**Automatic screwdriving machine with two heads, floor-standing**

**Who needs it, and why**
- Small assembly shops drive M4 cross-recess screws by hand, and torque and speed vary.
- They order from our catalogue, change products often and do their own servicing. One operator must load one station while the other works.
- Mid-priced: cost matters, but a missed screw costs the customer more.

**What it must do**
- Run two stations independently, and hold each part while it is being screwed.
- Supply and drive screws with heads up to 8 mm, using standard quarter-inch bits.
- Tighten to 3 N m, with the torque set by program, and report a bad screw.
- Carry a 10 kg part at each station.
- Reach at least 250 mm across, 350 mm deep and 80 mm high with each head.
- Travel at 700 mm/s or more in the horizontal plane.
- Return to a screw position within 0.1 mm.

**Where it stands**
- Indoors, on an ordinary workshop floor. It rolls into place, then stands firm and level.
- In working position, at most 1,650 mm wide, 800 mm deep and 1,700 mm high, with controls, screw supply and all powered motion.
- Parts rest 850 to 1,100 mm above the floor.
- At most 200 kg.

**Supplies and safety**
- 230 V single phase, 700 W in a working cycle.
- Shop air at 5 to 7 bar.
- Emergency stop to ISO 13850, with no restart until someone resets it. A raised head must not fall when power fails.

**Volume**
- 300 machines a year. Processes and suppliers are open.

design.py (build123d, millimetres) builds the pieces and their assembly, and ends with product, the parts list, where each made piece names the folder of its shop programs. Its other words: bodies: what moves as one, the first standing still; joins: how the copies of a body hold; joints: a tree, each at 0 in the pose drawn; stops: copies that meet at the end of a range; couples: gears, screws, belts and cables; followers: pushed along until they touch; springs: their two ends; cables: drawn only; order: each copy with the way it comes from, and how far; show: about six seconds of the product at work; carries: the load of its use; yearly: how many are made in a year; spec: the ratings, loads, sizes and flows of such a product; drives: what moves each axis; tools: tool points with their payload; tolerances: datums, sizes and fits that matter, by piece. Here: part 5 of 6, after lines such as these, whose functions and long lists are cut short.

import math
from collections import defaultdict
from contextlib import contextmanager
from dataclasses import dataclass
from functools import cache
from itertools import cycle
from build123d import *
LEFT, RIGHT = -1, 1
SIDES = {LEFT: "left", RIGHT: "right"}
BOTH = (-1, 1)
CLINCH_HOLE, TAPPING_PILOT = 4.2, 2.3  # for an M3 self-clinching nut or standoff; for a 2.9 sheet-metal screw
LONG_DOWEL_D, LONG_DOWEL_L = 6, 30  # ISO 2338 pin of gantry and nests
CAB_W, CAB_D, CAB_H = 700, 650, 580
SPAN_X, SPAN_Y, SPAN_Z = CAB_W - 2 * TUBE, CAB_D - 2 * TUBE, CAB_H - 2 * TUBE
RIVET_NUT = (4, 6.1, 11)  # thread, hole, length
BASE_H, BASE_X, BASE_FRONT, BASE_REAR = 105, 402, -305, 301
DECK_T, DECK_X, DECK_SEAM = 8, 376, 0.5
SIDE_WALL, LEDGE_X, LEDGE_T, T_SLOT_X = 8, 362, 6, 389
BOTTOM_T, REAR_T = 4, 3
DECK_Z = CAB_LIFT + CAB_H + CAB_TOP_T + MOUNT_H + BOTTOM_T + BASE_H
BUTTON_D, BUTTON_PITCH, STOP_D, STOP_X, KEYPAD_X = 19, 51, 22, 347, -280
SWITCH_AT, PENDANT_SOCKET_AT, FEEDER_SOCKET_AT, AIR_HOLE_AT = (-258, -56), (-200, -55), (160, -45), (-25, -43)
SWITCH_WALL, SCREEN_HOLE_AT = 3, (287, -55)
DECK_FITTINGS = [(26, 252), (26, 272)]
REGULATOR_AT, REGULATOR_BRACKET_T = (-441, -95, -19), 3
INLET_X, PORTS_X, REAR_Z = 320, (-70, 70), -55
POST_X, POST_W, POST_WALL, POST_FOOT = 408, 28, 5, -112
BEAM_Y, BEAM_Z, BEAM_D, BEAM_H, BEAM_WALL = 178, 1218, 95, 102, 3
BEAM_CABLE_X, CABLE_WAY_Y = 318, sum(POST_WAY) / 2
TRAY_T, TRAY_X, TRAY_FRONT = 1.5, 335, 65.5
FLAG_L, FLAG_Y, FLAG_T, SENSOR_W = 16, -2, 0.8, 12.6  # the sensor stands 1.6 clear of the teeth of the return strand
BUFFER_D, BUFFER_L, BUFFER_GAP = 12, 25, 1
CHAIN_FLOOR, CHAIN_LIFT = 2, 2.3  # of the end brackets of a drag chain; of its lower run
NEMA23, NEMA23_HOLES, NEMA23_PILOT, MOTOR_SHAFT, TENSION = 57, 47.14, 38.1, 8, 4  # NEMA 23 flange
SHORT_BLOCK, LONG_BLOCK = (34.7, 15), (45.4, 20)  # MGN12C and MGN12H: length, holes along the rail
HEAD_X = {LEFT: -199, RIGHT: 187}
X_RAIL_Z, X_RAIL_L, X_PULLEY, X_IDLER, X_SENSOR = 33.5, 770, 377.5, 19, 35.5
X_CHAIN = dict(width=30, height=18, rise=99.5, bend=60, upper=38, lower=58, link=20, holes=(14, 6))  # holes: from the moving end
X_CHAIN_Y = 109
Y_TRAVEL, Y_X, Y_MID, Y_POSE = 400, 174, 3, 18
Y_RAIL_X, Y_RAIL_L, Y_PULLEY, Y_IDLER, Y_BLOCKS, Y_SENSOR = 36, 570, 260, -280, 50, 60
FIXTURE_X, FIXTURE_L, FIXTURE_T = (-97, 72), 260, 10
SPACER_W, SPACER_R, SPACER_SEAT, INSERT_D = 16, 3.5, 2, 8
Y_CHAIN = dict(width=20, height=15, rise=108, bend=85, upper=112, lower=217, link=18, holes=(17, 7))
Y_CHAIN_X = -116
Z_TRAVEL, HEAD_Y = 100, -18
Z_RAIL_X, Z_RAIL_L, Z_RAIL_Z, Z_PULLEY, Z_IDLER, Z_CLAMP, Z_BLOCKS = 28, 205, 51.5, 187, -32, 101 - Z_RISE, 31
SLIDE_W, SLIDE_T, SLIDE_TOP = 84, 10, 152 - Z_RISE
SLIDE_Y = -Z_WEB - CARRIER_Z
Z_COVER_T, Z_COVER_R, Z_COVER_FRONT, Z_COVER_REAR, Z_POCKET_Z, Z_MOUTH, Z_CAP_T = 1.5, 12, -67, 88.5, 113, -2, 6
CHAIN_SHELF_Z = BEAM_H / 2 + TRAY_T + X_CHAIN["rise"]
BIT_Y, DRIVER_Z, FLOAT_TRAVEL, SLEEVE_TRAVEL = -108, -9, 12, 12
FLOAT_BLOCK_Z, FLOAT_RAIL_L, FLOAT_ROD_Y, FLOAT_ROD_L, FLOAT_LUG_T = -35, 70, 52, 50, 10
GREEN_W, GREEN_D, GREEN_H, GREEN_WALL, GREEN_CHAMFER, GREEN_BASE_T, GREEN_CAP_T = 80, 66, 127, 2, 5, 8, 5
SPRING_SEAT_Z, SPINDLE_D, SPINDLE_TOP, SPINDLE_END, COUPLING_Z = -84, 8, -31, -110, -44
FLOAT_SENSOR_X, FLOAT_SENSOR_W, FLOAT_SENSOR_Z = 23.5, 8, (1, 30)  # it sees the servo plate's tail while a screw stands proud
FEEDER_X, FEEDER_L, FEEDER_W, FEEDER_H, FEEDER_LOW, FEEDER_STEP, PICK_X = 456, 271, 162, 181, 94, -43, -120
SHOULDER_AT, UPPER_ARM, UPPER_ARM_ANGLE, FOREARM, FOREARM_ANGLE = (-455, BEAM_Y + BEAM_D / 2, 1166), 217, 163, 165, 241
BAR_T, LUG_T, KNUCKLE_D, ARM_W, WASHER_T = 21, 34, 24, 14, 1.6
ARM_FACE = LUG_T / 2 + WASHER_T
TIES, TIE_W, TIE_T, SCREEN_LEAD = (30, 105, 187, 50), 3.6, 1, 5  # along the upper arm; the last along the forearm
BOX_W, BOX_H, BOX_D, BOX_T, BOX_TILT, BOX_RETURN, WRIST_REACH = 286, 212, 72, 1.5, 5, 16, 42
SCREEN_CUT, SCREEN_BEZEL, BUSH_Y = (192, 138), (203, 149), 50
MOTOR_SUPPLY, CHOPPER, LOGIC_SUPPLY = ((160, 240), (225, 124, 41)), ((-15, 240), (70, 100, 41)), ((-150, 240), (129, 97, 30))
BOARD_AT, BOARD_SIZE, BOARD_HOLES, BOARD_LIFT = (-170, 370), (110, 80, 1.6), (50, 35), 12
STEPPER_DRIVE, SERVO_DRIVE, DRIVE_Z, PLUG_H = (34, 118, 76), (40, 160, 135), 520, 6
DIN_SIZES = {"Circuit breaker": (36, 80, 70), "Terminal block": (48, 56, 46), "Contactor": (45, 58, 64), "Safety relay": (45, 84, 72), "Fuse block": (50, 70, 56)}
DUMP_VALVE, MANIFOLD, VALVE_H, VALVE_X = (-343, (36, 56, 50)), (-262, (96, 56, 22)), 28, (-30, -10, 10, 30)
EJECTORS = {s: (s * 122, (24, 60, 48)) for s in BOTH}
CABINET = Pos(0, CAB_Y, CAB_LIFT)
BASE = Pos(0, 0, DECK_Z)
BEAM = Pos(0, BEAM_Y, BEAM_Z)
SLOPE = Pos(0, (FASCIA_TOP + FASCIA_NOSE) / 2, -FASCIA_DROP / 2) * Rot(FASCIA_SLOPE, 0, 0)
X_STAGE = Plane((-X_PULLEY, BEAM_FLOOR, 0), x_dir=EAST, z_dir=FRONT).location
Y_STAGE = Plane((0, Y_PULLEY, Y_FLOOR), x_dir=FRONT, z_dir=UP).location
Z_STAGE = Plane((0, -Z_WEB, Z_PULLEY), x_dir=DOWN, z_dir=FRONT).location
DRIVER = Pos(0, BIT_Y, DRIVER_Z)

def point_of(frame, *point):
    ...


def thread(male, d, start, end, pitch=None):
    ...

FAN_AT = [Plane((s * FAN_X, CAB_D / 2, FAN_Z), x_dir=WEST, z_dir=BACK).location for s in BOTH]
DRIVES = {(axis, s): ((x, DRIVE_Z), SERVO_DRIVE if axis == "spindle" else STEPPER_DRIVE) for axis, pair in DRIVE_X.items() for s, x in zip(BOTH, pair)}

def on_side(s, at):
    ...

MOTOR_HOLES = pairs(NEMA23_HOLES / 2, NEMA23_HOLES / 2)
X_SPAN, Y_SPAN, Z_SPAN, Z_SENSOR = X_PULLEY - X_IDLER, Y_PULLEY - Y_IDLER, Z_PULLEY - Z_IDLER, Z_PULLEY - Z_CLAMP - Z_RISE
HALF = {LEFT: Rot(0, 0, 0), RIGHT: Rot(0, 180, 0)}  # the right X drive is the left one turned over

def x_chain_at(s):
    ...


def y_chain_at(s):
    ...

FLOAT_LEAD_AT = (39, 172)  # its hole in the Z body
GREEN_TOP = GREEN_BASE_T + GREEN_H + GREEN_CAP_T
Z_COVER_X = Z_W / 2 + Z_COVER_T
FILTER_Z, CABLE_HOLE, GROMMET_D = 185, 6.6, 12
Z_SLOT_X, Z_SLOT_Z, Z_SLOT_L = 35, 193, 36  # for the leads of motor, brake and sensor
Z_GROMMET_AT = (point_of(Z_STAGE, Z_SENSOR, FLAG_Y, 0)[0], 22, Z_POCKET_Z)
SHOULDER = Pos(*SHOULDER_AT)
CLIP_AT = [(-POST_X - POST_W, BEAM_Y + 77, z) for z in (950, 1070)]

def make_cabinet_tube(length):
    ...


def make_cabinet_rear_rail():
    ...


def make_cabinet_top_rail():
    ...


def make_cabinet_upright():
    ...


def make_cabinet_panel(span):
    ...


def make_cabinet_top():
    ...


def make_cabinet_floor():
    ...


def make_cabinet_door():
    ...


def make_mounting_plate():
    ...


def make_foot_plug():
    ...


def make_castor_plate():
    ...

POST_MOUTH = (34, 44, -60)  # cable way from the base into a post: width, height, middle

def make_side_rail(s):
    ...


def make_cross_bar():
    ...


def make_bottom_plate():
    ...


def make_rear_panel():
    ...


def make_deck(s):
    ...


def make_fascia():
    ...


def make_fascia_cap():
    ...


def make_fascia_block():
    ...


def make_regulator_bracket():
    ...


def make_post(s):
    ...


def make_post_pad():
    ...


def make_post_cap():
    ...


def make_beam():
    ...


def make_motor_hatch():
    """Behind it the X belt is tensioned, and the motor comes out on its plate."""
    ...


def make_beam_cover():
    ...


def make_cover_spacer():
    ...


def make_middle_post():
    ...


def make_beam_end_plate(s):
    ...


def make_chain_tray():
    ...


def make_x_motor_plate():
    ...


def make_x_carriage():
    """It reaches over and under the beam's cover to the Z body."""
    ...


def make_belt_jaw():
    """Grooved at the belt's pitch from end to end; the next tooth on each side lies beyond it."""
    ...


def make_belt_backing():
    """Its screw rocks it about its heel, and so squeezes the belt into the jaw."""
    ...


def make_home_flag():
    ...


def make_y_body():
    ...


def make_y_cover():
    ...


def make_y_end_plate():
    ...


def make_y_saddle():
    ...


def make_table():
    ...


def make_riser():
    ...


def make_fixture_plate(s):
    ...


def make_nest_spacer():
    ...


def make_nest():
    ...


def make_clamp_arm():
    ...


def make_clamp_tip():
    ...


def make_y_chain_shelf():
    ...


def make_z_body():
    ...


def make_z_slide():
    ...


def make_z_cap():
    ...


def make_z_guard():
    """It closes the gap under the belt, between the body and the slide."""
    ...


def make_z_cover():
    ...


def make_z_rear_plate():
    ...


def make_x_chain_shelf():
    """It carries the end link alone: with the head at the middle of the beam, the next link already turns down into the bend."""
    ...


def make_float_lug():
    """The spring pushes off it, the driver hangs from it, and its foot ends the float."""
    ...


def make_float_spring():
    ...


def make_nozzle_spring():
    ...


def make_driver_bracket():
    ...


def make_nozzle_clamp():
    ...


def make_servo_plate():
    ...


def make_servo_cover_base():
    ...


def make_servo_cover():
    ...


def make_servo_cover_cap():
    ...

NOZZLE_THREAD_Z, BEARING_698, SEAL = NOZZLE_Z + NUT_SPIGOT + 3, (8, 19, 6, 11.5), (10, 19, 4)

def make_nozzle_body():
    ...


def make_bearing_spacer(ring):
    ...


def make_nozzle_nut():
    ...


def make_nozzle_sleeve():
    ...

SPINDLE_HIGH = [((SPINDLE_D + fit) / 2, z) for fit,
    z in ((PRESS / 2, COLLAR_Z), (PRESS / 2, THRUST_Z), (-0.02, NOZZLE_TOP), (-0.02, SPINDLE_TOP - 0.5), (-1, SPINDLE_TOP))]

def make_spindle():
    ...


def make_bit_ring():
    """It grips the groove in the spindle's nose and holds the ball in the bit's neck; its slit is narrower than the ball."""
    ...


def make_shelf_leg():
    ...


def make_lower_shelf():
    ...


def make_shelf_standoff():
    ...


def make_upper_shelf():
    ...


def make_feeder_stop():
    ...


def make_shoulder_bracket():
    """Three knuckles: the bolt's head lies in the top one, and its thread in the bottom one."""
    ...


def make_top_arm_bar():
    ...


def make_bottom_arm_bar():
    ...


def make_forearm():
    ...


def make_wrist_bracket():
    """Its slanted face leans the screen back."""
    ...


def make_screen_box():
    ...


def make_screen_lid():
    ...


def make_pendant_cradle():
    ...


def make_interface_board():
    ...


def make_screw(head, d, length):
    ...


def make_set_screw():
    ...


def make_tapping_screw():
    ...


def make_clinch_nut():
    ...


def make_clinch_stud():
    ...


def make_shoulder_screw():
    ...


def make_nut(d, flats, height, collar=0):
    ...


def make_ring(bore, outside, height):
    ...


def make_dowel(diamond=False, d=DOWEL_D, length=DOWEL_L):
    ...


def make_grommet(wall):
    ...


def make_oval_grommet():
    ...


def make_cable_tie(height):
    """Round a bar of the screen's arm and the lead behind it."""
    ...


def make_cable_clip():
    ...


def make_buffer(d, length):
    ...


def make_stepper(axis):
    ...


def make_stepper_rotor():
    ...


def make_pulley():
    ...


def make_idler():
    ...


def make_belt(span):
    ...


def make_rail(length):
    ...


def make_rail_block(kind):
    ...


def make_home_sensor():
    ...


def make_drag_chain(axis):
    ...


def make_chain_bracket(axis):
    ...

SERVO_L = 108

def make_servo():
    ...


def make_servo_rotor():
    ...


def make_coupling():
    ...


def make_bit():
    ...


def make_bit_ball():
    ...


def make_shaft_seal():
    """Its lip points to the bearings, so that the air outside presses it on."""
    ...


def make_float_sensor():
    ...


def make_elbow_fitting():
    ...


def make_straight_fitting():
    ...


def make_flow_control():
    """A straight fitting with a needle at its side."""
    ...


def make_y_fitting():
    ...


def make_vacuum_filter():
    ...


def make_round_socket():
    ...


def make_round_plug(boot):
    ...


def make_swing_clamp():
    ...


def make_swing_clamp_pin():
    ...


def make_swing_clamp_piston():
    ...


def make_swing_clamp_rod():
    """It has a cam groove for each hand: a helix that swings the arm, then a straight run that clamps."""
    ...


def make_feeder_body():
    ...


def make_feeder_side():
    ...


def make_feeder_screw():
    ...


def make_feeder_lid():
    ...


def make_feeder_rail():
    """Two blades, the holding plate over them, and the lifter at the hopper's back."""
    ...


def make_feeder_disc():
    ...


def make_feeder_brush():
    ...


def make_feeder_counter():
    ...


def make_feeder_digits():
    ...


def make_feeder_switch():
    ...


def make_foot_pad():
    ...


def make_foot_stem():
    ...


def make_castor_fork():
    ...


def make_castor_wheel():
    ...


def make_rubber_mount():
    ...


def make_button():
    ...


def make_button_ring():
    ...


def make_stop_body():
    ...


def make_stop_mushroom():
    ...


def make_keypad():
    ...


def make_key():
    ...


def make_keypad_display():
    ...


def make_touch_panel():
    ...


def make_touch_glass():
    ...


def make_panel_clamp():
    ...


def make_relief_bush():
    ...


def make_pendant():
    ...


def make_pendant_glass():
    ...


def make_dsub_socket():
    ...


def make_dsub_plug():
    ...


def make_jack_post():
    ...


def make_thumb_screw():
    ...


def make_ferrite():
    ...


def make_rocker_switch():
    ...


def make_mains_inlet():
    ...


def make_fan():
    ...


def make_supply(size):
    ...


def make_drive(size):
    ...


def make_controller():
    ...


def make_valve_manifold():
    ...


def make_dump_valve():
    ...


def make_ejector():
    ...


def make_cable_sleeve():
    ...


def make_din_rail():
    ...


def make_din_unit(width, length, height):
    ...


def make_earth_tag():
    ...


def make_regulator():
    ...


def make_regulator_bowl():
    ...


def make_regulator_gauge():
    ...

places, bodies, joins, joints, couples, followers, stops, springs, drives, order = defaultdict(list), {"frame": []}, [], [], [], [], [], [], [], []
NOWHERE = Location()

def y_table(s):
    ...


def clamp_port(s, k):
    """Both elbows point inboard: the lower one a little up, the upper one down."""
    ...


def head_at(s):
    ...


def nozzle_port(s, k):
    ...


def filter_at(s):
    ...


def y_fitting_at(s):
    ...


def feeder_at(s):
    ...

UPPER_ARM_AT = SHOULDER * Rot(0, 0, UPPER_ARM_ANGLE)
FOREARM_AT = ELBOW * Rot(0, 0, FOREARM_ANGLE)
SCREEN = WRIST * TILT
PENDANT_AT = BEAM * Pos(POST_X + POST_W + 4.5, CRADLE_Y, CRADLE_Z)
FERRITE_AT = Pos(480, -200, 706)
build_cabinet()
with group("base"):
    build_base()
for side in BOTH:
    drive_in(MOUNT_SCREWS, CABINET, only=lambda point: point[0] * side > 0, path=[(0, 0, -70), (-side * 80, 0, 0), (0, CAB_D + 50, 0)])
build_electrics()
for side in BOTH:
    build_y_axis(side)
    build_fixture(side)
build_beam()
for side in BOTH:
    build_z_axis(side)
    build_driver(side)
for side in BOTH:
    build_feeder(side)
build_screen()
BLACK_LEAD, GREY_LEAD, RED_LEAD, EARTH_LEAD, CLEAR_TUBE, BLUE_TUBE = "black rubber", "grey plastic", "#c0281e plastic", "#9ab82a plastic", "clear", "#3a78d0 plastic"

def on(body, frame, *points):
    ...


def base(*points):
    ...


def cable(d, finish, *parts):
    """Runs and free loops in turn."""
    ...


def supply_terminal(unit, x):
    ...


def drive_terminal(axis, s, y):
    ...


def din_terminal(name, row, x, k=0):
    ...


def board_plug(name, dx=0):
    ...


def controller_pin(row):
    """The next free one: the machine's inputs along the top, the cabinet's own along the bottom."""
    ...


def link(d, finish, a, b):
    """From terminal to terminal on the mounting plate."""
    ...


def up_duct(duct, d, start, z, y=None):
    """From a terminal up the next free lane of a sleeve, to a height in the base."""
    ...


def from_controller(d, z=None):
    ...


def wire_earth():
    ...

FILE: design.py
def wire_power():
    inlet, (x, y) = BASE_REAR + REAR_T - 50, (BASE_X - 24, SWITCH_AT[0])
    cable(7, BLACK_LEAD, base((INLET_X, inlet, -45), (INLET_X, y + 7, -45), (x, y + 7, -48)))
    cable(7, BLACK_LEAD, up_duct("power", 7, din_terminal("Circuit breaker", 1, 0), -62, 262) + base((INLET_X - 20, y - 7, -62), (x, y - 7, -62)))
    link(6, BLACK_LEAD, din_terminal("Circuit breaker", -1, -9), din_terminal("Terminal block", -1, -10))
    link(6, BLACK_LEAD, din_terminal("Terminal block", -1, 6), supply_terminal(LOGIC_SUPPLY, -40))
    link(6, BLACK_LEAD, din_terminal("Terminal block", 1, 8), din_terminal("Contactor", 1, 0))
    link(6, BLACK_LEAD, din_terminal("Contactor", -1, 0), din_terminal("Contactor", 1, 0, 1))
    link(6, BLACK_LEAD, din_terminal("Contactor", -1, 0, 1), supply_terminal(MOTOR_SUPPLY, -85))
    for s in BOTH:
        link(6, BLACK_LEAD, din_terminal("Contactor", -1, -9 * s, 1), drive_terminal("spindle", s, -68))
        link(5, BLACK_LEAD, din_terminal("Terminal block", 1, -10 - 5 * s), drive_terminal("spindle", s, -52))
    link(6, RED_LEAD, supply_terminal(MOTOR_SUPPLY, 60), din_terminal("Fuse block", -1, 0))
    link(5, RED_LEAD, supply_terminal(MOTOR_SUPPLY, 85), supply_terminal(CHOPPER, 0))
    for k, (axis, s) in enumerate(key for key in DRIVES if key[0] != "spindle"):
        link(4.5, RED_LEAD, din_terminal("Fuse block", 1, 20 - 8 * k), drive_terminal(axis, s, -48))
    link(4.5, RED_LEAD, supply_terminal(LOGIC_SUPPLY, 40), board_plug("supply"))
    link(4, RED_LEAD, board_plug("logic", -2), controller_pin(-1))
    for s, fan in zip(BOTH, FAN_AT):  # slack enough to stand the door aside
        for k, lead in zip(BOTH, (RED_LEAD, BLACK_LEAD)):
            plug, (x, y, z) = board_plug("fans", s * 3.8 + k * 1.9), point_of(CABINET * fan, 2 * k, -30, -8)
            cable(1.6, lead, on("frame", NOWHERE, plug, (plug.X, 210, plug.Z), (plug.X, 230, 190), (x, y, 190), (x, y, z)))


def behind_fascia(x, depth):
    """Along the base to the back of a control."""
    return base((x, -200, -60)) + on("frame", BASE * SLOPE, (x, 0, -depth - 20), (x, 0, -depth))


def wire_stop():
    relay = lambda row, x: din_terminal("Safety relay", row, x)
    link(3.5, RED_LEAD, board_plug("logic", 2), relay(-1, 16))
    link(3.5, RED_LEAD, board_plug("stop"), relay(-1, 8))
    link(3, GREY_LEAD, relay(1, 16), controller_pin(-1))
    for k in (0, 1):  # coil and mirror contact
        link(4, RED_LEAD, relay(-1, 12 * k - 12), din_terminal("Contactor", 1, 16, k))
    cable(4, GREY_LEAD, up_duct("signal", 4, relay(1, -14), -72) + behind_fascia(STOP_X, 42))
    for s in BOTH:  # the second contact of each Reset button
        cable(3, GREY_LEAD, up_duct("signal", 3, relay(1, 4 * s), -72) + behind_fascia(s * 2 * BUTTON_PITCH + 4, 28))


def wire_controls():
    for axis, s in reversed(DRIVES):
        link(5 if axis == "spindle" else 4, GREY_LEAD, drive_terminal(axis, s, 30 + 5 * s), controller_pin(-1))
    link(4.5, GREY_LEAD, board_plug("controller"), controller_pin(-1))
    for k in range(-3, 4):
        cable(3, GREY_LEAD, from_controller(3) + behind_fascia(k * BUTTON_PITCH, 28))
    cable(4, GREY_LEAD, from_controller(4) + behind_fascia(KEYPAD_X, 28) + on("frame", BASE * SLOPE, (KEYPAD_X, 0, -14)))
    cable(4, GREY_LEAD, from_controller(4) + base((360, *PENDANT_SOCKET_AT), (BASE_X - 6, *PENDANT_SOCKET_AT)))
    for x in PORTS_X:
        cable(4, GREY_LEAD, from_controller(4, -62) + base((x, 200, -62), (x, 260, -62), (x, BASE_REAR - 3, REAR_Z)))
    for x, (_, _, depth) in EJECTORS.values():
        cable(3, GREY_LEAD, from_controller(3, -70) + base((x, 205, -70), (x, BASE_REAR - depth - 10, -70)))
    for d, plug, x, depth in ((5, "valves", MANIFOLD[0] + VALVE_X[2], MANIFOLD[1][2] + VALVE_H), (3, "dump", DUMP_VALVE[0], DUMP_VALVE[1][2])):
        cable(d, GREY_LEAD, up_duct("signal", d, board_plug(plug), -72) + base((x, 195, -72), (x, BASE_REAR - depth, -72)))


# Lanes in a post: y from the beam's front, and outward from the middle of its way
POST_LANES = {"Z sensor": (38, -1.6), "brake": (38, 1.6), "X sensor": (41, -1.6), "float sensor": (41, 1.6),
    "Z motor": (45.5, 0), "vacuum": (52, 0), "servo": (59, 0), "X motor": (66, 0)}
CHAIN_LANES = {"Z sensor": (-10.5, -5), "float sensor": (-10.5, -1.8), "brake": (-10.5, 1.4),
    "Z motor": (-5, 0), "vacuum": (1.8, 0), "servo": (8.7, 0)}  # across and outward


def into_post(s, name):
    """In the base, along the cable's lane to the foot of the post's way."""
    y, out = POST_LANES[name]
    return base(*[(s * x, BEAM_Y + y, POST_MOUTH[2] - out) for x in (365, POST_X + POST_W / 2 + out)])


def into_beam(s, name, x):
    """From the top of the post's way, over the X motor."""
    y, out = POST_LANES[name]
    return on("frame", BEAM, (s * (POST_X + POST_W / 2 + out), y, 43 + out), (s * x, y, 43 + out))


def round_chain(chain, frame, body, across, out):
    """Through a drag chain from its fixed end, round its bend, to its moving end."""
    low, high, back = chain["height"] / 2 + CHAIN_LIFT - out, chain["rise"] + chain["height"] / 2 + out, -chain["bend"]
    radius, facets = (high - low) / 2, 4
    corner = radius / math.cos(math.pi / facets / 2)
    bend = [(back - corner * math.sin(a), across, low + radius - corner * math.cos(a)) for a in (math.pi * (k + 0.5) / facets for k in range(facets))]
    return on(body, frame, (chain["lower"] - 10, across, low), *bend, (chain["upper"] - 25, across, high))


def up_to_head(s, name):
    """Up the post, along the beam, out through its top and round the chain."""
    (y, over), (across, out) = POST_LANES[name], CHAIN_LANES[name]
    tail, lane = abs(HEAD_X[s]) + X_CHAIN["lower"], HEAD_Y + X_CHAIN_Y + across
    arch = on("frame", BEAM, (s * (BEAM_CABLE_X - 14), y, 68 + over), (s * (tail + 13), lane, BEAM_H / 2 + TRAY_T + X_CHAIN["height"] / 2 + CHAIN_LIFT - out))
    return into_beam(s, name, BEAM_CABLE_X + 14) + arch + round_chain(X_CHAIN, x_chain_at(s), f"{SIDES[s]} X", s * across, out)


SERVO_LOOP = {LEFT: [(90, 96, 160), (86, -10, 162), (104, -88, 170), (118, -118, 203), (94, -118, 237), (36, -114, 252)],
              RIGHT: [(88, 96, 160), (82, -8, 166), (87, -100, 196), (80, -146, 226), (52, -152, 249), (17, -127, 250)]}
# The suction tube bows outward: 305 long from filter to Y fitting, which stand 278 apart at the bottom of the Z stroke
SUCTION_BOW = {LEFT: [(80, -80, 188), (120, -165, 192), (105, -224, 170)], RIGHT: [(97, -80, 202), (120, -160, 200), (105, -222, 174)]}


def sided(s, body, frame, *points):
    """Points of the right side, mirrored for the left."""
    return on(body, frame, *[(s * x, y, z) for x, y, z in points])


def into_head(s, lead, rise, x, z, *points):
    """Up out of the chain's open end link, and through the slot in the rear plate."""
    y, low = exit_of(lead)
    return sided(s, f"{SIDES[s]} X", head_at(s), (rise, y, low), (x, y, z), (x, 64, z), *points)


def exit_of(lead):
    """Where a lead leaves the X chain's moving end."""
    return X_CHAIN_Y + CHAIN_LANES[lead][0], CHAIN_SHELF_Z + X_CHAIN["height"] / 2 + CHAIN_LANES[lead][1]


def wire_axes(s):
    """Motors, sensors and the brake."""
    side, head, mouth = f"{SIDES[s]} X", head_at(s), POST_MOUTH[2]
    from_drive = lambda axis: up_duct("power", 6, drive_terminal(axis, s, -22), mouth)
    cable(6, BLACK_LEAD, from_drive("y") + sided(s, "frame", BASE, (Y_X + 10, 200, mouth), (Y_X + 10, Y_MID + Y_PULLEY - NEMA23 / 2, mouth)))
    sensor = point_of(Pos(s * Y_X, Y_MID, 0) * Y_STAGE, Y_SENSOR, FLAG_Y, 0)
    cable(3, GREY_LEAD, from_controller(3, -48) + base((*sensor[:2], -48), sensor))
    lane = POST_LANES["X motor"][0]
    cable(6, BLACK_LEAD, from_drive("x") + into_post(s, "X motor") + into_beam(s, "X motor", 270)  # slack to draw the motor out
          + sided(s, "frame", BEAM, (270, lane, -12), (X_PULLEY - NEMA23 / 2, lane, -12)))
    sensor, lane = point_of(HALF[s] * X_STAGE, X_SENSOR, FLAG_Y, 0), POST_LANES["X sensor"][0]
    cable(3, GREY_LEAD, from_controller(3) + into_post(s, "X sensor") + into_beam(s, "X sensor", abs(sensor[0]))
          + on("frame", BEAM, (sensor[0], lane + 4, sensor[2]), sensor))
    cable(6, BLACK_LEAD, from_drive("z") + into_post(s, "Z motor") + up_to_head(s, "Z motor")
          + into_head(s, "Z motor", Z_SLOT_X, Z_SLOT_X, 203, (NEMA23 / 2, 44, 203)))
    cable(3, RED_LEAD, up_duct("signal", 3, board_plug("brakes", s * 3.8), mouth) + into_post(s, "brake") + up_to_head(s, "brake")
          + into_head(s, "brake", Z_SLOT_X - 3, Z_SLOT_X - 2, 190, (27, 58, 190)))
    sensor = point_of(Z_STAGE, Z_SENSOR, FLAG_Y, 0)
    cable(3, GREY_LEAD, from_controller(3) + into_post(s, "Z sensor") + up_to_head(s, "Z sensor")
          + into_head(s, "Z sensor", Z_SLOT_X + 4, Z_SLOT_X + 2, 182, (Z_SLOT_X + 2, 52, 140))
          + on(side, head, (*Z_GROMMET_AT[:2], 135), (*Z_GROMMET_AT[:2], sensor[2]), sensor))
    (x, z), loop, back = FLOAT_LEAD_AT, SLIDE_Y - SLIDE_T - 12, SLIDE_Y - SLIDE_T - FLOAT_SENSOR_W / 2  # its loop rolls in front of the slide
    cable(3, GREY_LEAD, from_controller(3) + into_post(s, "float sensor") + up_to_head(s, "float sensor")
          + into_head(s, "float sensor", Z_SLOT_X, Z_SLOT_X + 2, 195, (x, 20, z), (x, loop, z), (x, loop, 208), (-FLOAT_SENSOR_X, loop, 208))
          + sided(s, f"{SIDES[s]} Z", head, *[(-FLOAT_SENSOR_X, y, DRIVER_Z + FLOAT_SENSOR_Z[1] + up) for y, up in ((loop, 60), (back, 20), (back, 0))]))


VALVE_FACE = BASE_REAR - MANIFOLD[1][2] - VALVE_H


def wire_driver(s):
    """The servo's cable, and the suction from the ejector to the nozzle."""
    side, hung_body, head, driver = f"{SIDES[s]} X", f"{SIDES[s]} float", head_at(s), head_at(s) * DRIVER
    plug = GREEN_TOP + 84
    cable(7, BLACK_LEAD, up_duct("power", 7, drive_terminal("spindle", s, -22), POST_MOUTH[2]) + into_post(s, "servo") + up_to_head(s, "servo")
          + sided(s, side, head, (X_CHAIN["upper"] + 4, *exit_of("servo"))),
          sided(s, side, head, *SERVO_LOOP[s][:2]) + sided(s, hung_body, head, *SERVO_LOOP[s][2:]), on(hung_body, driver, (0, 0, plug + 2), (0, 0, GREEN_TOP + 13)))
    z = (GREEN_TOP - GREEN_CAP_T + SERVO_L) / 2  # a turn of slack, so that the cap lifts off
    cable(3.5, BLACK_LEAD, on(hung_body, driver, (0, 0, GREEN_TOP - GREEN_CAP_T),
          *[(x, y, z) for x, y in ((0, 0), (0, 25), (-28, 25), (-28, -25), (24, -25), (24, 0))], (24, 0, SERVO_L)))
    for k, core in enumerate((BLACK_LEAD, GREY_LEAD, RED_LEAD, EARTH_LEAD)):  # phases and earth, beside the encoder's lead
        x, y, low = 3 * k - 4.5, 6 + 3 * k, z + 2 * k - 5
        cable(1.7, core, on(hung_body, driver, (x, -4, GREEN_TOP - GREEN_CAP_T), (x, -4, low), (x, -18, low), (18, -18, low), (18, y, low), (18, y, SERVO_L)))
    x, (_, _, depth) = EJECTORS[s]
    valve, lane, face = MANIFOLD[0] + VALVE_X[2 + (s == LEFT)], 218 - 4 * s, BASE_REAR - depth
    cable(6, BLUE_TUBE, base((valve, VALVE_FACE, -42), (valve, lane, -42), (x, lane, -42), (x, face, -42)))
    cable(6, CLEAR_TUBE, base((x, face, -31), (x, 226, -31), (s * 230, 226, -31)) + into_post(s, "vacuum") + up_to_head(s, "vacuum")
          + sided(s, side, head, (Z_COVER_X + 22, *exit_of("vacuum")), (Z_COVER_X + 22, 76, FILTER_Z)) + on(side, filter_at(s), (s * 18, 0, 22)))
    fork = y_fitting_at(s)
    cable(6, CLEAR_TUBE, on(side, filter_at(s), (-s * 18, 0, 22), (-s * 34, 0, 22)), sided(s, side, head, SUCTION_BOW[s][0])
          + sided(s, hung_body, head, *SUCTION_BOW[s][1:]), on(hung_body, fork, (0, 0, 28), (0, 0, 6)))
    for k in BOTH:
        sag = (s * 8 + k * 30, -92, 22) if k == s else (-s * 4, -88, 20)
        cable(4, CLEAR_TUBE, on(hung_body, fork, (k * 6.2, 0, -6), (k * 6.2, 0, -24)), on(hung_body, driver, sag, (k * 33, -44, -55)),
              on(hung_body, nozzle_port(s, k), (0, 21, 17), (0, 4, 17)))


CLAMP_LOOPS = [[(-117, 146, 136), (-119, 120, 156), (-121, 30, 131), (-123, -16, 130), (-112, -37, 132)],
               [(-106, 146, 136), (-102, 120, 156), (-106, 30, 134), (-108, -18, 133)]]


def pipe_clamp(s):
    table = f"{SIDES[s]} Y"
    for k, (x, y) in enumerate(DECK_FITTINGS):
        valve, across = MANIFOLD[0] + VALVE_X[s == RIGHT] + 8 * k - 4, s * (3 - 6 * k)
        lane, high = 208 + 5 * k + 5 * (s + 1), -49 - 5 * k
        cable(4, BLUE_TUBE, base((valve, VALVE_FACE, high), (valve, lane, high), (s * x, lane, high), (s * x, y, high), (s * x, y, -DECK_T - 5)))
        lane = Y_X + Y_CHAIN_X - s * across
        cable(4, CLEAR_TUBE, base((s * x, y, 5), (s * x, y, 36), (s * lane, y + 25, 23), (s * lane, y - 2, Y_CHAIN["height"] / 2 + CHAIN_LIFT))
              + round_chain(Y_CHAIN, y_chain_at(s), table, across, 0) + on(table, y_chain_at(s), (Y_CHAIN["upper"] + 2, across, Y_CHAIN["rise"] + 7.5)),
              sided(s, table, y_table(s), *CLAMP_LOOPS[k]), on(table, clamp_port(s, k), (0, 20, 17), (0, 4, 17)))


def wire_feeder(s):
    feeder, socket = feeder_at(s), BASE * on_side(s, FEEDER_SOCKET_AT)
    cable(4, BLACK_LEAD, on("frame", feeder, (FEEDER_L / 2 - 10, -s * 50, 32), (FEEDER_L / 2 + 6, -s * 50, 32)),
          sided(s, "frame", BASE, (631, 20, 72), (642, 55, -18), (595, 94, -136), (488, 140, -120)), on("frame", socket, (0, 0, 36), (0, 0, 13)))
    cable(4, GREY_LEAD, from_controller(4) + base((s * 350, *FEEDER_SOCKET_AT), (s * (BASE_X - 5), *FEEDER_SOCKET_AT)))


def wire_outside():
    x, y, z = REGULATOR_AT
    dump, (width, _, depth) = DUMP_VALVE
    cable(8, BLUE_TUBE, base((x, y + 23, z - 24), (x, *AIR_HOLE_AT), (dump, *AIR_HOLE_AT), (dump, BASE_REAR - depth, AIR_HOLE_AT[1])))
    cable(8, BLUE_TUBE, base((dump + width / 2, BASE_REAR - 11, REAR_Z), (MANIFOLD[0] - MANIFOLD[1][0] / 2, BASE_REAR - 11, REAR_Z)))
    pendant = [(450, 205, 760), (446, 178, 620), (474, 146, 465), (486, 110, 350), (508, 40, 222), (468, -22, 195), (432, -86, 266), (452, -159, 462)]
    cable(5, BLACK_LEAD, on("frame", PENDANT_AT, (15, 0, 0), (15, 0, -30)), on("frame", NOWHERE, *pendant),
          on("frame", FERRITE_AT, (0, 0, -22), (0, 0, DECK_Z + PENDANT_SOCKET_AT[1] - FERRITE_AT.position.Z)) + on("frame",
              BASE * on_side(RIGHT, PENDANT_SOCKET_AT), (0, 0, 28)))
    (x, y, z), behind, bar = CLIP_AT[1], -(ARM_W + SCREEN_LEAD) / 2, -ARM_FACE - BAR_T / 2
    up_the_post = base((-376, 180, -70), (-376, *SCREEN_HOLE_AT), (x - 6, *SCREEN_HOLE_AT), (x - 6, y, 70)) + on("frame", NOWHERE, (x - 6, y, z + 10))
    cable(SCREEN_LEAD, BLACK_LEAD, from_controller(SCREEN_LEAD, -70) + up_the_post, on("frame", SHOULDER, (8, 22, -50)),
          on("upper arm", UPPER_ARM_AT, (TIES[0] - 3, behind, bar), (TIES[2] + 3, behind, bar)), on("upper arm",
              UPPER_ARM_AT, (UPPER_ARM, -18, -25), (UPPER_ARM + 22, 6, -9)),
          on("forearm", FOREARM_AT, (TIES[3] - 3, behind, 0), (TIES[3] + 10, behind, 0)), on("screen", SCREEN, (14, BOX_D + 100, -BOX_H / 2 + 45)),
          on("screen", SCREEN, (0, BUSH_Y + 40, -BOX_H / 2 - 17), (0, BUSH_Y, -BOX_H / 2 - 17), (0, BUSH_Y, -20), (0, 30, -20)))


wire_earth()
wire_power()
wire_stop()
wire_controls()
for side in BOTH:
    wire_axes(side)
    wire_driver(side)
    pipe_clamp(side)
    wire_feeder(side)
wire_outside()


# ---------------------------------------------------------------- materials, finishes and bought units

S235, DC01, DX51D = "mild steel S235", "steel DC01", "galvanised steel DX51D"
SS303, SS304 = "stainless steel 303", "stainless steel 304"
AL5052, AL6061, AL6063 = "aluminium 5052-H32", "aluminium 6061-T6", "aluminium 6063-T6"
PHENOLIC, ACETAL = "phenolic laminate", "acetal (POM)"
CABINET_GREY, HEAD_GREY, CREAM = "#a3a1a8 paint", "#bcbed0 paint", "#e6dcc8 plastic"
SILVER, BLACK_ANODISED, BRIGHT, STAINLESS = "#b6b9ca anodised aluminium", "#1a1a1c anodised aluminium", "aluminium", "stainless steel"
STEEL, ZINC, NICKEL, ALUMINIUM = ("steel", "steel"), ("steel", "zinc steel"), ("brass", "chrome"), ("aluminium", "aluminium")
BLACK, WHITE, RED, NYLON = ("ABS", "black plastic"), ("ABS", "white plastic"), ("PC", "#f0603c plastic"), ("PA6", "black plastic")
BLACK_METAL, RUBBER, BELT_LOOK, WHITE_NYLON = ("steel", "black paint"), ("rubber", "black rubber"), ("TPU", "white plastic"), ("PA6", "white plastic")
STEPPER, LONG_STEPPER = "stepper motor NEMA 23 x 56, 1.2 N m, 3 A", "stepper motor NEMA 23 x 76, 2 N m, 4 A"
BRAKED_STEPPER = "stepper motor NEMA 23 x 56, 1.2 N m, 3 A, with spring brake 2 N m 24 V"
SERVO_MOTOR = "servo motor 60 mm, 230 V 400 W, 2.8 A, 1.27 N m, 3000 rpm, with 17-bit encoder"
BELT, GUIDE = "toothed belt HTD 3M, 3 mm pitch, 15 wide, steel cord", "profile rail MGN12 with its blocks"
SERVO_PLUG, FEEDER_PLUG = "hybrid round connector M16, 4 power pins 250 V 16 A and 5 signal pins", "round connector GX16, 5 pins"
SWING_CLAMP, FEEDER = "pneumatic swing clamp cylinder, bore 25, 90 degrees left or right in 10 mm, then 10 mm straight", "rotary-disc screw feeder 24 V 15 W"
FOOT, CASTOR = "levelling foot M16, pad 80", "swivel castor 62, 80 kg"
BUTTON, STOP_BUTTON = "push button 19 mm with lit ring, two contacts, 24 V", "emergency stop button 22 mm, two break contacts"
KEYPAD, TOUCH_PANEL, PENDANT = "keypad with display, 5 V", "touch panel 7 inch, 24 V 6 W", "teach pendant 5 V"
REGULATOR = "filter regulator G1/4 with gauge, 0.5 to 8.5 bar"
MOTOR_THREADS = [thread(False, 4, (x, y, 0), (x, y, -9)) for x, y in MOTOR_HOLES]
SCREW_STANDARDS = {"Cap": "ISO4762", "Button": "ISO7380", "Countersunk": "ISO10642"}


def stud(d, length, pitch=None):
    return thread(True, d, (0, 0, 0), (0, 0, -length), pitch)


def made(name, material, finish, **more):
    return {name: {"folder": name.lower().replace(" ", "_"), "material": material, "finish": finish, **more}}


def bought(name, what, look=(), grams=None, **more):
    return {name: {"bought": what, **dict(zip(("material", "finish"), look)), **({"grams": grams} if grams else {}), **more}}


def both(**moves):
    """The same move on both sides; a pair of values is left, right."""
    return {f"{SIDES[s]} {axis}": to[s > 0] if isinstance(to, tuple) else to for axis, to in moves.items() for s in BOTH}


def over(x):
    return tuple(s * x - HEAD_X[s] for s in BOTH)


def dowelled(points, position=0.02):
    return {"general": "ISO 2768-mK", "features": [{"at": list(point), "size": "H7", "position": position} for point in points]}


PICK = FEEDER_X + PICK_X

if __name__ == "__main__":
    assembly = Compound(children=[
        *[at * make_cabinet_tube(CAB_H) for at in places["Cabinet leg"]],  # Cabinet leg
        *[at * make_cabinet_tube(SPAN_X) for at in places["Cabinet front rail"]],  # Cabinet front rail
        *[at * make_cabinet_tube(SPAN_Y) for at in places["Cabinet side rail"]],  # Cabinet side rail
        *[at * make_cabinet_rear_rail() for at in places["Cabinet rear rail"]],  # Cabinet rear rail
        *[at * make_cabinet_top_rail() for at in places["Cabinet top rail"]],  # Cabinet top rail
        *[at * make_cabinet_upright() for at in places["Cabinet upright"]],  # Cabinet upright
        *[at * make_cabinet_panel(SPAN_X) for at in places["Cabinet front panel"]],  # Cabinet front panel
        *[at * make_cabinet_panel(SPAN_Y) for at in places["Cabinet side panel"]],  # Cabinet side panel
        *[at * make_cabinet_top() for at in places["Cabinet top"]],  # Cabinet top
        *[at * make_cabinet_floor() for at in places["Cabinet floor"]],  # Cabinet floor
        *[at * make_cabinet_door() for at in places["Cabinet door"]],  # Cabinet door
        *[at * make_mounting_plate() for at in places["Mounting plate"]],  # Mounting plate
        *[at * make_foot_plug() for at in places["Foot plug"]],  # Foot plug
        *[at * make_castor_plate() for at in places["Castor plate"]],  # Castor plate
        *[at * make_side_rail(LEFT) for at in places["Left side rail"]],  # Left side rail
        *[at * make_side_rail(RIGHT) for at in places["Right side rail"]],  # Right side rail
        *[at * make_cross_bar() for at in places["Cross bar"]],  # Cross bar
        *[at * make_bottom_plate() for at in places["Bottom plate"]],  # Bottom plate
        *[at * make_rear_panel() for at in places["Rear panel"]],  # Rear panel
        *[at * make_deck(LEFT) for at in places["Left deck"]],  # Left deck
        *[at * make_deck(RIGHT) for at in places["Right deck"]],  # Right deck
        *[at * make_fascia() for at in places["Fascia"]],  # Fascia
        *[at * make_fascia_cap() for at in places["Fascia cap"]],  # Fascia cap
        *[at * make_fascia_block() for at in places["Fascia block"]],  # Fascia block
        *[at * make_regulator_bracket() for at in places["Regulator bracket"]],  # Regulator bracket
        *[at * make_post(LEFT) for at in places["Left post"]],  # Left post
        *[at * make_post(RIGHT) for at in places["Right post"]],  # Right post
        *[at * make_post_pad() for at in places["Post pad"]],  # Post pad
        *[at * make_post_cap() for at in places["Post cap"]],  # Post cap
        *[at * make_beam() for at in places["Beam"]],  # Beam
        *[at * make_motor_hatch() for at in places["Motor hatch"]],  # Motor hatch
        *[at * make_beam_cover() for at in places["Beam cover"]],  # Beam cover
        *[at * make_cover_spacer() for at in places["Cover spacer"]],  # Cover spacer
        *[at * make_middle_post() for at in places["Middle post"]],  # Middle post
        *[at * make_beam_end_plate(LEFT) for at in places["Left end plate"]],  # Left end plate

        *[at * make_beam_end_plate(RIGHT) for at in places["Right end plate"]],  # Right end plate
        *[at * make_chain_tray() for at in places["Chain tray"]],  # Chain tray
        *[at * make_x_motor_plate() for at in places["X motor plate"]],  # X motor plate
        *[at * make_x_carriage() for at in places["X carriage"]],  # X carriage
        *[at * make_belt_jaw() for at in places["Belt jaw"]],  # Belt jaw
        *[at * make_belt_backing() for at in places["Belt backing"]],  # Belt backing
        *[at * make_home_flag() for at in places["Home flag"]],  # Home flag
        *[at * make_y_body() for at in places["Y body"]],  # Y body
        *[at * make_y_cover() for at in places["Y cover"]],  # Y cover
        *[at * make_y_end_plate() for at in places["Y end plate"]],  # Y end plate
        *[at * make_y_saddle() for at in places["Y saddle"]],  # Y saddle
        *[at * make_table() for at in places["Table"]],  # Table
        *[at * make_riser() for at in places["Riser"]],  # Riser
        *[at * make_fixture_plate(LEFT) for at in places["Left fixture plate"]],  # Left fixture plate
        *[at * make_fixture_plate(RIGHT) for at in places["Right fixture plate"]],  # Right fixture plate
        *[at * make_nest_spacer() for at in places["Nest spacer"]],  # Nest spacer
        *[at * make_nest() for at in places["Nest"]],  # Nest
        *[at * make_clamp_arm() for at in places["Clamp arm"]],  # Clamp arm
        *[at * make_clamp_tip() for at in places["Clamp tip"]],  # Clamp tip
        *[at * make_y_chain_shelf() for at in places["Y chain shelf"]],  # Y chain shelf
        *[at * make_z_body() for at in places["Z body"]],  # Z body
        *[at * make_z_slide() for at in places["Z slide"]],  # Z slide
        *[at * make_z_cap() for at in places["Z cap"]],  # Z cap
        *[at * make_z_guard() for at in places["Z guard"]],  # Z guard
        *[at * make_z_cover() for at in places["Z cover"]],  # Z cover
        *[at * make_z_rear_plate() for at in places["Z rear plate"]],  # Z rear plate
        *[at * make_x_chain_shelf() for at in places["X chain shelf"]],  # X chain shelf
        *[at * make_float_lug() for at in places["Float lug"]],  # Float lug
        *[at * make_float_spring() for at in places["Float spring"]],  # Float spring
        *[at * make_nozzle_spring() for at in places["Nozzle spring"]],  # Nozzle spring
        *[at * make_driver_bracket() for at in places["Driver bracket"]],  # Driver bracket
        *[at * make_nozzle_clamp() for at in places["Nozzle clamp"]],  # Nozzle clamp
        *[at * make_servo_plate() for at in places["Servo plate"]],  # Servo plate
        *[at * make_servo_cover_base() for at in places["Servo cover base"]],  # Servo cover base
        *[at * make_servo_cover() for at in places["Servo cover"]],  # Servo cover
        *[at * make_servo_cover_cap() for at in places["Servo cover cap"]],  # Servo cover cap
        *[at * make_nozzle_body() for at in places["Nozzle body"]],  # Nozzle body
        *[at * make_nozzle_nut() for at in places["Nozzle nut"]],  # Nozzle nut
        *[at * make_nozzle_sleeve() for at in places["Nozzle sleeve"]],  # Nozzle sleeve
        *[at * make_spindle() for at in places["Spindle"]],  # Spindle
        *[at * make_bit_ring() for at in places["Bit ring"]],  # Bit ring
        *[at * make_bearing_spacer("inner") for at in places["Inner bearing spacer"]],  # Inner bearing spacer
        *[at * make_bearing_spacer("outer") for at in places["Outer bearing spacer"]],  # Outer bearing spacer
        *[at * make_shelf_leg() for at in places["Shelf leg"]],  # Shelf leg
        *[at * make_lower_shelf() for at in places["Lower shelf"]],  # Lower shelf
        *[at * make_shelf_standoff() for at in places["Shelf standoff"]],  # Shelf standoff
        *[at * make_upper_shelf() for at in places["Upper shelf"]],  # Upper shelf
        *[at * make_feeder_stop() for at in places["Feeder stop"]],  # Feeder stop
        *[at * make_shoulder_bracket() for at in places["Shoulder bracket"]],  # Shoulder bracket
        *[at * make_top_arm_bar() for at in places["Top arm bar"]],  # Top arm bar
        *[at * make_bottom_arm_bar() for at in places["Bottom arm bar"]],  # Bottom arm bar
        *[at * make_forearm() for at in places["Forearm"]],  # Forearm
        *[at * make_wrist_bracket() for at in places["Wrist bracket"]],  # Wrist bracket
        *[at * make_screen_box() for at in places["Screen box"]],  # Screen box
        *[at * make_screen_lid() for at in places["Screen lid"]],  # Screen lid
        *[at * make_pendant_cradle() for at in places["Pendant cradle"]],  # Pendant cradle
        *[at * make_interface_board() for at in places["Interface board"]],  # Interface board
        *[at * make_set_screw() for at in places["Set screw with thread lock"]],  # Set screw with thread lock
        *[at * make_dowel() for at in places["Dowel"]],  # Dowel
        *[at * make_dowel(True) for at in places["Diamond pin"]],  # Diamond pin
        *[at * make_dowel(False, LONG_DOWEL_D, LONG_DOWEL_L) for at in places["Long dowel"]],  # Long dowel
        *[at * make_ring(5, INSERT_D, FIXTURE_T - SPACER_SEAT) for at in places["Threaded insert"]],  # Threaded insert
        *[at * make_grommet(Z_COVER_T) for at in places["Sheet grommet"]],  # Sheet grommet
        *[at * make_grommet(SIDE_WALL) for at in places["Wall grommet"]],  # Wall grommet
        *[at * make_nut(3, 5.5, 2.4) for at in places["Nut M3"]],  # Nut M3
        *[at * make_nut(4, 7, 3.2) for at in places["Nut M4"]],  # Nut M4
        *[at * make_nut(5, 8, 4.7) for at in places["Nut M5"]],  # Nut M5
        *[at * make_nut(16, 24, 8) for at in places["Thin nut M16"]],  # Thin nut M16
        *[at * make_nut(8, 13, 6.8, 2.4) for at in places["Lock nut M8"]],  # Lock nut M8
        *[at * make_ring(8.4, 16, WASHER_T) for at in places["Nylon washer"]],  # Nylon washer
        *[at * make_ring(3, CLINCH_HOLE, BOARD_LIFT) for at in places["Board standoff"]],  # Board standoff
        *[at * make_clinch_nut() for at in places["Clinch nut"]],  # Clinch nut
        *[at * make_clinch_stud() for at in places["Earth stud"]],  # Earth stud
        *[at * make_ring(4.3, 8, 1) for at in places["Toothed washer"]],  # Toothed washer
        *[at * make_ring(*RIVET_NUT) for at in places["Rivet nut"]],  # Rivet nut
        *[at * make_tapping_screw() for at in places["Tapping screw 2.9x9.5"]],  # Tapping screw 2.9x9.5
        *[at * make_oval_grommet() for at in places["Oval grommet"]],  # Oval grommet
        *[at * make_cable_tie(BAR_T) for at in places["Cable tie"]],  # Cable tie
        *[at * make_cable_tie(LUG_T) for at in places["Long cable tie"]],  # Long cable tie
        *[at * make_cable_clip() for at in places["Cable clip"]],  # Cable clip
        *[at * make_ring(5, 8.5, 5) for at in places["Idler bearing inner"]],  # Idler bearing inner
        *[at * make_ring(8.6, 16, 5) for at in places["Idler bearing outer"]],  # Idler bearing outer
        *[at * make_ring(SPINDLE_D, BEARING_698[3], BEARING_698[2]) for at in places["Spindle bearing inner"]],  # Spindle bearing inner
        *[at * make_ring(BEARING_698[3] + 0.1, *BEARING_698[1:3]) for at in places["Spindle bearing outer"]],  # Spindle bearing outer
        *[at * make_ring(5.1, 8, 1) for at in places["Shim ring 1"]],  # Shim ring 1
        *[at * make_ring(5.1, 8, 2) for at in places["Shim ring 2"]],  # Shim ring 2
        *[at * make_shoulder_screw() for at in places["Shoulder screw with thread lock"]],  # Shoulder screw with thread lock
        *[at * make_buffer(BUFFER_D, BUFFER_L) for at in places["Long buffer"]],  # Long buffer
        *[at * make_buffer(8, 7) for at in places["Short buffer"]],  # Short buffer
        *[at * make_stepper("X") for at in places["X motor"]],  # X motor
        *[at * make_stepper("Y") for at in places["Y motor"]],  # Y motor
        *[at * make_stepper("Z") for at in places["Z motor"]],  # Z motor
        *[at * make_stepper_rotor() for at in places["X rotor"]],  # X rotor
        *[at * make_stepper_rotor() for at in places["Y rotor"]],  # Y rotor
        *[at * make_stepper_rotor() for at in places["Z rotor"]],  # Z rotor
        *[at * make_pulley() for at in places["Pulley"]],  # Pulley
        *[at * make_idler() for at in places["Idler"]],  # Idler
        *[at * make_belt(X_SPAN) for at in places["X belt"]],  # X belt
        *[at * make_belt(Y_SPAN) for at in places["Y belt"]],  # Y belt
        *[at * make_belt(Z_SPAN) for at in places["Z belt"]],  # Z belt
        *[at * make_rail(X_RAIL_L) for at in places["X rail"]],  # X rail
        *[at * make_rail(Y_RAIL_L) for at in places["Y rail"]],  # Y rail
        *[at * make_rail(Z_RAIL_L) for at in places["Z rail"]],  # Z rail
        *[at * make_rail(FLOAT_RAIL_L) for at in places["Float rail"]],  # Float rail
        *[at * make_rail_block(SHORT_BLOCK) for at in places["Short block"]],  # Short block
        *[at * make_rail_block(LONG_BLOCK) for at in places["Long block"]],  # Long block
        *[at * make_home_sensor() for at in places["Home sensor"]],  # Home sensor
        *[at * make_drag_chain("X") for at in places["X drag chain"]],  # X drag chain
        *[at * make_drag_chain("Y") for at in places["Y drag chain"]],  # Y drag chain
        *[at * make_chain_bracket("X") for at in places["X chain bracket"]],  # X chain bracket
        *[at * make_chain_bracket("Y") for at in places["Y chain bracket"]],  # Y chain bracket
        *[at * make_servo() for at in places["Servo motor"]],  # Servo motor
        *[at * make_servo_rotor() for at in places["Servo rotor"]],  # Servo rotor
        *[at * make_coupling() for at in places["Coupling"]],  # Coupling
        *[at * make_bit() for at in places["Bit"]],  # Bit
        *[at * make_bit_ball() for at in places["Bit ball"]],  # Bit ball
        *[at * make_shaft_seal() for at in places["Shaft seal"]],  # Shaft seal
        *[at * make_float_sensor() for at in places["Float sensor"]],  # Float sensor
        *[at * make_elbow_fitting() for at in places["Elbow fitting"]],  # Elbow fitting
        *[at * make_elbow_fitting() for at in places["Metal elbow fitting"]],  # Metal elbow fitting
        *[at * make_straight_fitting() for at in places["Deck fitting"]],  # Deck fitting
        *[at * make_flow_control() for at in places["Flow control"]],  # Flow control
        *[at * make_y_fitting() for at in places["Y fitting"]],  # Y fitting
        *[at * make_vacuum_filter() for at in places["Vacuum filter"]],  # Vacuum filter
        *[at * make_round_socket() for at in places["Servo socket"]],  # Servo socket
        *[at * make_round_plug(71) for at in places["Servo plug"]],  # Servo plug
        *[at * make_round_socket() for at in places["Feeder socket"]],  # Feeder socket
        *[at * make_round_plug(20) for at in places["Feeder plug"]],  # Feeder plug
        *[at * make_swing_clamp() for at in places["Swing clamp"]],  # Swing clamp
        *[at * make_swing_clamp_piston() for at in places["Swing clamp piston"]],  # Swing clamp piston
        *[at * make_swing_clamp_pin() for at in places["Swing clamp guide pin"]],  # Swing clamp guide pin
        *[at * make_swing_clamp_rod() for at in places["Swing clamp rod"]],  # Swing clamp rod
        *[at * make_feeder_body() for at in places["Feeder body"]],  # Feeder body
        *[at * make_feeder_side() for at in places["Feeder side"]],  # Feeder side
        *[at * make_feeder_screw() for at in places["Feeder screw"]],  # Feeder screw
        *[at * make_feeder_lid() for at in places["Feeder lid"]],  # Feeder lid
        *[at * make_feeder_rail() for at in places["Feeder rail"]],  # Feeder rail
        *[at * make_feeder_disc() for at in places["Feeder disc"]],  # Feeder disc
        *[at * make_feeder_brush() for at in places["Feeder brush"]],  # Feeder brush
        *[at * make_feeder_counter() for at in places["Feeder counter"]],  # Feeder counter
        *[at * make_feeder_digits() for at in places["Feeder digits"]],  # Feeder digits
        *[at * make_feeder_switch() for at in places["Feeder switch"]],  # Feeder switch
        *[at * make_foot_pad() for at in places["Foot pad"]],  # Foot pad
        *[at * make_foot_stem() for at in places["Foot stem"]],  # Foot stem
        *[at * make_castor_fork() for at in places["Castor fork"]],  # Castor fork
        *[at * make_castor_wheel() for at in places["Castor wheel"]],  # Castor wheel
        *[at * make_rubber_mount() for at in places["Rubber mount"]],  # Rubber mount
        *[at * make_button() for at in places["Button"]],  # Button
        *[at * make_button_ring() for at in places["Green ring"]],  # Green ring
        *[at * make_button_ring() for at in places["Red ring"]],  # Red ring
        *[at * make_nut(BUTTON_D, 22, 3) for at in places["Button nut"]],  # Button nut
        *[at * make_stop_body() for at in places["Stop button body"]],  # Stop button body
        *[at * make_stop_mushroom() for at in places["Stop button"]],  # Stop button
        *[at * make_nut(STOP_D, 26, 5) for at in places["Stop button nut"]],  # Stop button nut
        *[at * make_keypad() for at in places["Keypad"]],  # Keypad
        *[at * make_key() for at in places["Keypad key"]],  # Keypad key
        *[at * make_keypad_display() for at in places["Keypad display"]],  # Keypad display
        *[at * make_touch_panel() for at in places["Touch panel"]],  # Touch panel
        *[at * make_touch_glass() for at in places["Touch glass"]],  # Touch glass
        *[at * make_panel_clamp() for at in places["Panel clamp"]],  # Panel clamp
        *[at * make_relief_bush() for at in places["Strain relief bush"]],  # Strain relief bush
        *[at * make_pendant() for at in places["Pendant"]],  # Pendant
        *[at * make_pendant_glass() for at in places["Pendant glass"]],  # Pendant glass
        *[at * make_dsub_socket() for at in places["D-sub socket"]],  # D-sub socket
        *[at * make_dsub_plug() for at in places["Pendant plug"]],  # Pendant plug
        *[at * make_jack_post() for at in places["Jack post"]],  # Jack post
        *[at * make_thumb_screw() for at in places["Thumb screw"]],  # Thumb screw
        *[at * make_ferrite() for at in places["Ferrite"]],  # Ferrite
        *[at * make_rocker_switch() for at in places["Mains switch"]],  # Mains switch
        *[at * make_mains_inlet() for at in places["Mains inlet"]],  # Mains inlet
        *[at * make_fan() for at in places["Fan"]],  # Fan
        *[at * make_supply(MOTOR_SUPPLY[1]) for at in places["Motor supply"]],  # Motor supply
        *[at * make_supply(CHOPPER[1]) for at in places["Brake chopper"]],  # Brake chopper
        *[at * make_supply(LOGIC_SUPPLY[1]) for at in places["Logic supply"]],  # Logic supply
        *[at * make_controller() for at in places["Motion controller"]],  # Motion controller
        *[at * make_drive(STEPPER_DRIVE) for at in places["Stepper drive"]],  # Stepper drive
        *[at * make_drive(SERVO_DRIVE) for at in places["Servo drive"]],  # Servo drive
        *[at * make_valve_manifold() for at in places["Valve manifold"]],  # Valve manifold
        *[at * make_dump_valve() for at in places["Dump valve"]],  # Dump valve
        *[at * make_cable_sleeve() for at in places["Cable sleeve"]],  # Cable sleeve
        *[at * make_ejector() for at in places["Vacuum ejector"]],  # Vacuum ejector
        *[at * make_din_rail() for at in places["DIN rail"]],  # DIN rail
        *[at * make_din_unit(*DIN_SIZES["Circuit breaker"]) for at in places["Circuit breaker"]],  # Circuit breaker
        *[at * make_din_unit(*DIN_SIZES["Contactor"]) for at in places["Contactor"]],  # Contactor
        *[at * make_din_unit(*DIN_SIZES["Safety relay"]) for at in places["Safety relay"]],  # Safety relay
        *[at * make_din_unit(*DIN_SIZES["Terminal block"]) for at in places["Terminal block"]],  # Terminal block
        *[at * make_din_unit(*DIN_SIZES["Fuse block"]) for at in places["Fuse block"]],  # Fuse block
        *[at * make_earth_tag() for at in places["Earth tag"]],  # Earth tag
        *[at * make_regulator() for at in places["Regulator"]],  # Regulator
        *[at * make_regulator_bowl() for at in places["Regulator bowl"]],  # Regulator bowl
        *[at * make_regulator_gauge() for at in places["Regulator gauge"]],  # Regulator gauge
        *[at * make_ring(30, 38, 7) for at in places["Regulator nut"]],  # Regulator nut
        *[at * make_screw("Button", 3, 6) for at in places["Button screw M3x6"]],  # Button screw M3x6
        *[at * make_screw("Button", 3, 6) for at in places["Button screw M3x6 with thread lock"]],  # Button screw M3x6 with thread lock
        *[at * make_screw("Button", 3, 8) for at in places["Button screw M3x8"]],  # Button screw M3x8
        *[at * make_screw("Button", 4, 10) for at in places["Button screw M4x10"]],  # Button screw M4x10
        *[at * make_screw("Button", 4, 12) for at in places["Button screw M4x12"]],  # Button screw M4x12
        *[at * make_screw("Button", 4, 20) for at in places["Button screw M4x20"]],  # Button screw M4x20
        *[at * make_screw("Button", 4, 45) for at in places["Button screw M4x45"]],  # Button screw M4x45
        *[at * make_screw("Cap", 3, 8) for at in places["Cap screw M3x8"]],  # Cap screw M3x8
        *[at * make_screw("Cap", 3, 12) for at in places["Cap screw M3x12 with thread lock"]],  # Cap screw M3x12 with thread lock
        *[at * make_screw("Cap", 3, 25) for at in places["Cap screw M3x25"]],  # Cap screw M3x25
        *[at * make_screw("Cap", 4, 6) for at in places["Cap screw M4x6"]],  # Cap screw M4x6
        *[at * make_screw("Cap", 4, 6) for at in places["Cap screw M4x6 with thread lock"]],  # Cap screw M4x6 with thread lock
        *[at * make_screw("Cap", 4, 8) for at in places["Cap screw M4x8"]],  # Cap screw M4x8
        *[at * make_screw("Cap", 4, 10) for at in places["Cap screw M4x10"]],  # Cap screw M4x10
        *[at * make_screw("Cap", 4, 10) for at in places["Cap screw M4x10 with thread lock"]],  # Cap screw M4x10 with thread lock
        *[at * make_screw("Cap", 4, 12) for at in places["Cap screw M4x12"]],  # Cap screw M4x12
        *[at * make_screw("Cap", 4, 12) for at in places["Cap screw M4x12 with thread lock"]],  # Cap screw M4x12 with thread lock
        *[at * make_screw("Cap", 4, 16) for at in places["Cap screw M4x16"]],  # Cap screw M4x16
        *[at * make_screw("Cap", 4, 20) for at in places["Cap screw M4x20"]],  # Cap screw M4x20
        *[at * make_screw("Cap", 4, 25) for at in places["Cap screw M4x25"]],  # Cap screw M4x25
        *[at * make_screw("Cap", 4, 30) for at in places["Cap screw M4x30"]],  # Cap screw M4x30
        *[at * make_screw("Cap", 5, 12) for at in places["Cap screw M5x12"]],  # Cap screw M5x12
        *[at * make_screw("Cap", 5, 16) for at in places["Cap screw M5x16"]],  # Cap screw M5x16
        *[at * make_screw("Cap", 5, 20) for at in places["Cap screw M5x20"]],  # Cap screw M5x20
        *[at * make_screw("Cap", 5, 20) for at in places["Cap screw M5x20 with thread lock"]],  # Cap screw M5x20 with thread lock
        *[at * make_screw("Cap", 5, 25) for at in places["Cap screw M5x25"]],  # Cap screw M5x25
        *[at * make_screw("Cap", 5, 25) for at in places["Cap screw M5x25 with thread lock"]],  # Cap screw M5x25 with thread lock
        *[at * make_screw("Cap", 5, 30) for at in places["Cap screw M5x30"]],  # Cap screw M5x30
        *[at * make_screw("Cap", 5, 35) for at in places["Cap screw M5x35"]],  # Cap screw M5x35
        *[at * make_screw("Cap", 6, 10) for at in places["Cap screw M6x10"]],  # Cap screw M6x10
        *[at * make_screw("Cap", 6, 20) for at in places["Cap screw M6x20 with thread lock"]],  # Cap screw M6x20 with thread lock
        *[at * make_screw("Cap", 8, 16) for at in places["Cap screw M8x16"]],  # Cap screw M8x16
        *[at * make_screw("Cap", 8, 30) for at in places["Cap screw M8x30"]],  # Cap screw M8x30
        *[at * make_screw("Cap", 8, 65) for at in places["Cap screw M8x65"]],  # Cap screw M8x65
        *[at * make_screw("Cap", 8, 65) for at in places["Cap screw M8x65 with thread lock"]],  # Cap screw M8x65 with thread lock
        *[at * make_screw("Cap", 8, 100) for at in places["Cap screw M8x100 with thread lock"]],  # Cap screw M8x100 with thread lock
        *[at * make_screw("Countersunk", 3, 8) for at in places["Countersunk screw M3x8"]],  # Countersunk screw M3x8
        *[at * make_screw("Countersunk", 3, 10) for at in places["Countersunk screw M3x10"]],  # Countersunk screw M3x10
        *[at * make_screw("Countersunk", 4, 10) for at in places["Countersunk screw M4x10"]],  # Countersunk screw M4x10
        *[at * make_screw("Countersunk", 4, 12) for at in places["Countersunk screw M4x12"]],  # Countersunk screw M4x12
        *[at * make_screw("Countersunk", 4, 16) for at in places["Countersunk screw M4x16"]],  # Countersunk screw M4x16
        *[at * make_screw("Countersunk", 5, 12) for at in places["Countersunk screw M5x12"]],  # Countersunk screw M5x12
        *[at * make_screw("Countersunk", 5, 16) for at in places["Countersunk screw M5x16"]],  # Countersunk screw M5x16
        *[at * make_screw("Countersunk", 6, 16) for at in places["Countersunk screw M6x16"]],  # Countersunk screw M6x16
    ])

product = {
    "name": "Twin-head screwdriving robot",
    "yearly": 300,
    "pieces": {
        **made("Cabinet leg", S235, CABINET_GREY),
        **made("Cabinet front rail", S235, CABINET_GREY),
        **made("Cabinet side rail", S235, CABINET_GREY),
        **made("Cabinet rear rail", S235, CABINET_GREY),
        **made("Cabinet top rail", S235, CABINET_GREY),
        **made("Cabinet upright", S235, CABINET_GREY),
        **made("Cabinet front panel", DC01, CABINET_GREY),
        **made("Cabinet side panel", DC01, CABINET_GREY),
        **made("Cabinet top", DC01, CABINET_GREY),
        **made("Cabinet floor", DC01, CABINET_GREY),
        **made("Cabinet door", DC01, CABINET_GREY),
        **made("Mounting plate", DX51D, "zinc steel"),
        **made("Foot plug", S235, CABINET_GREY),
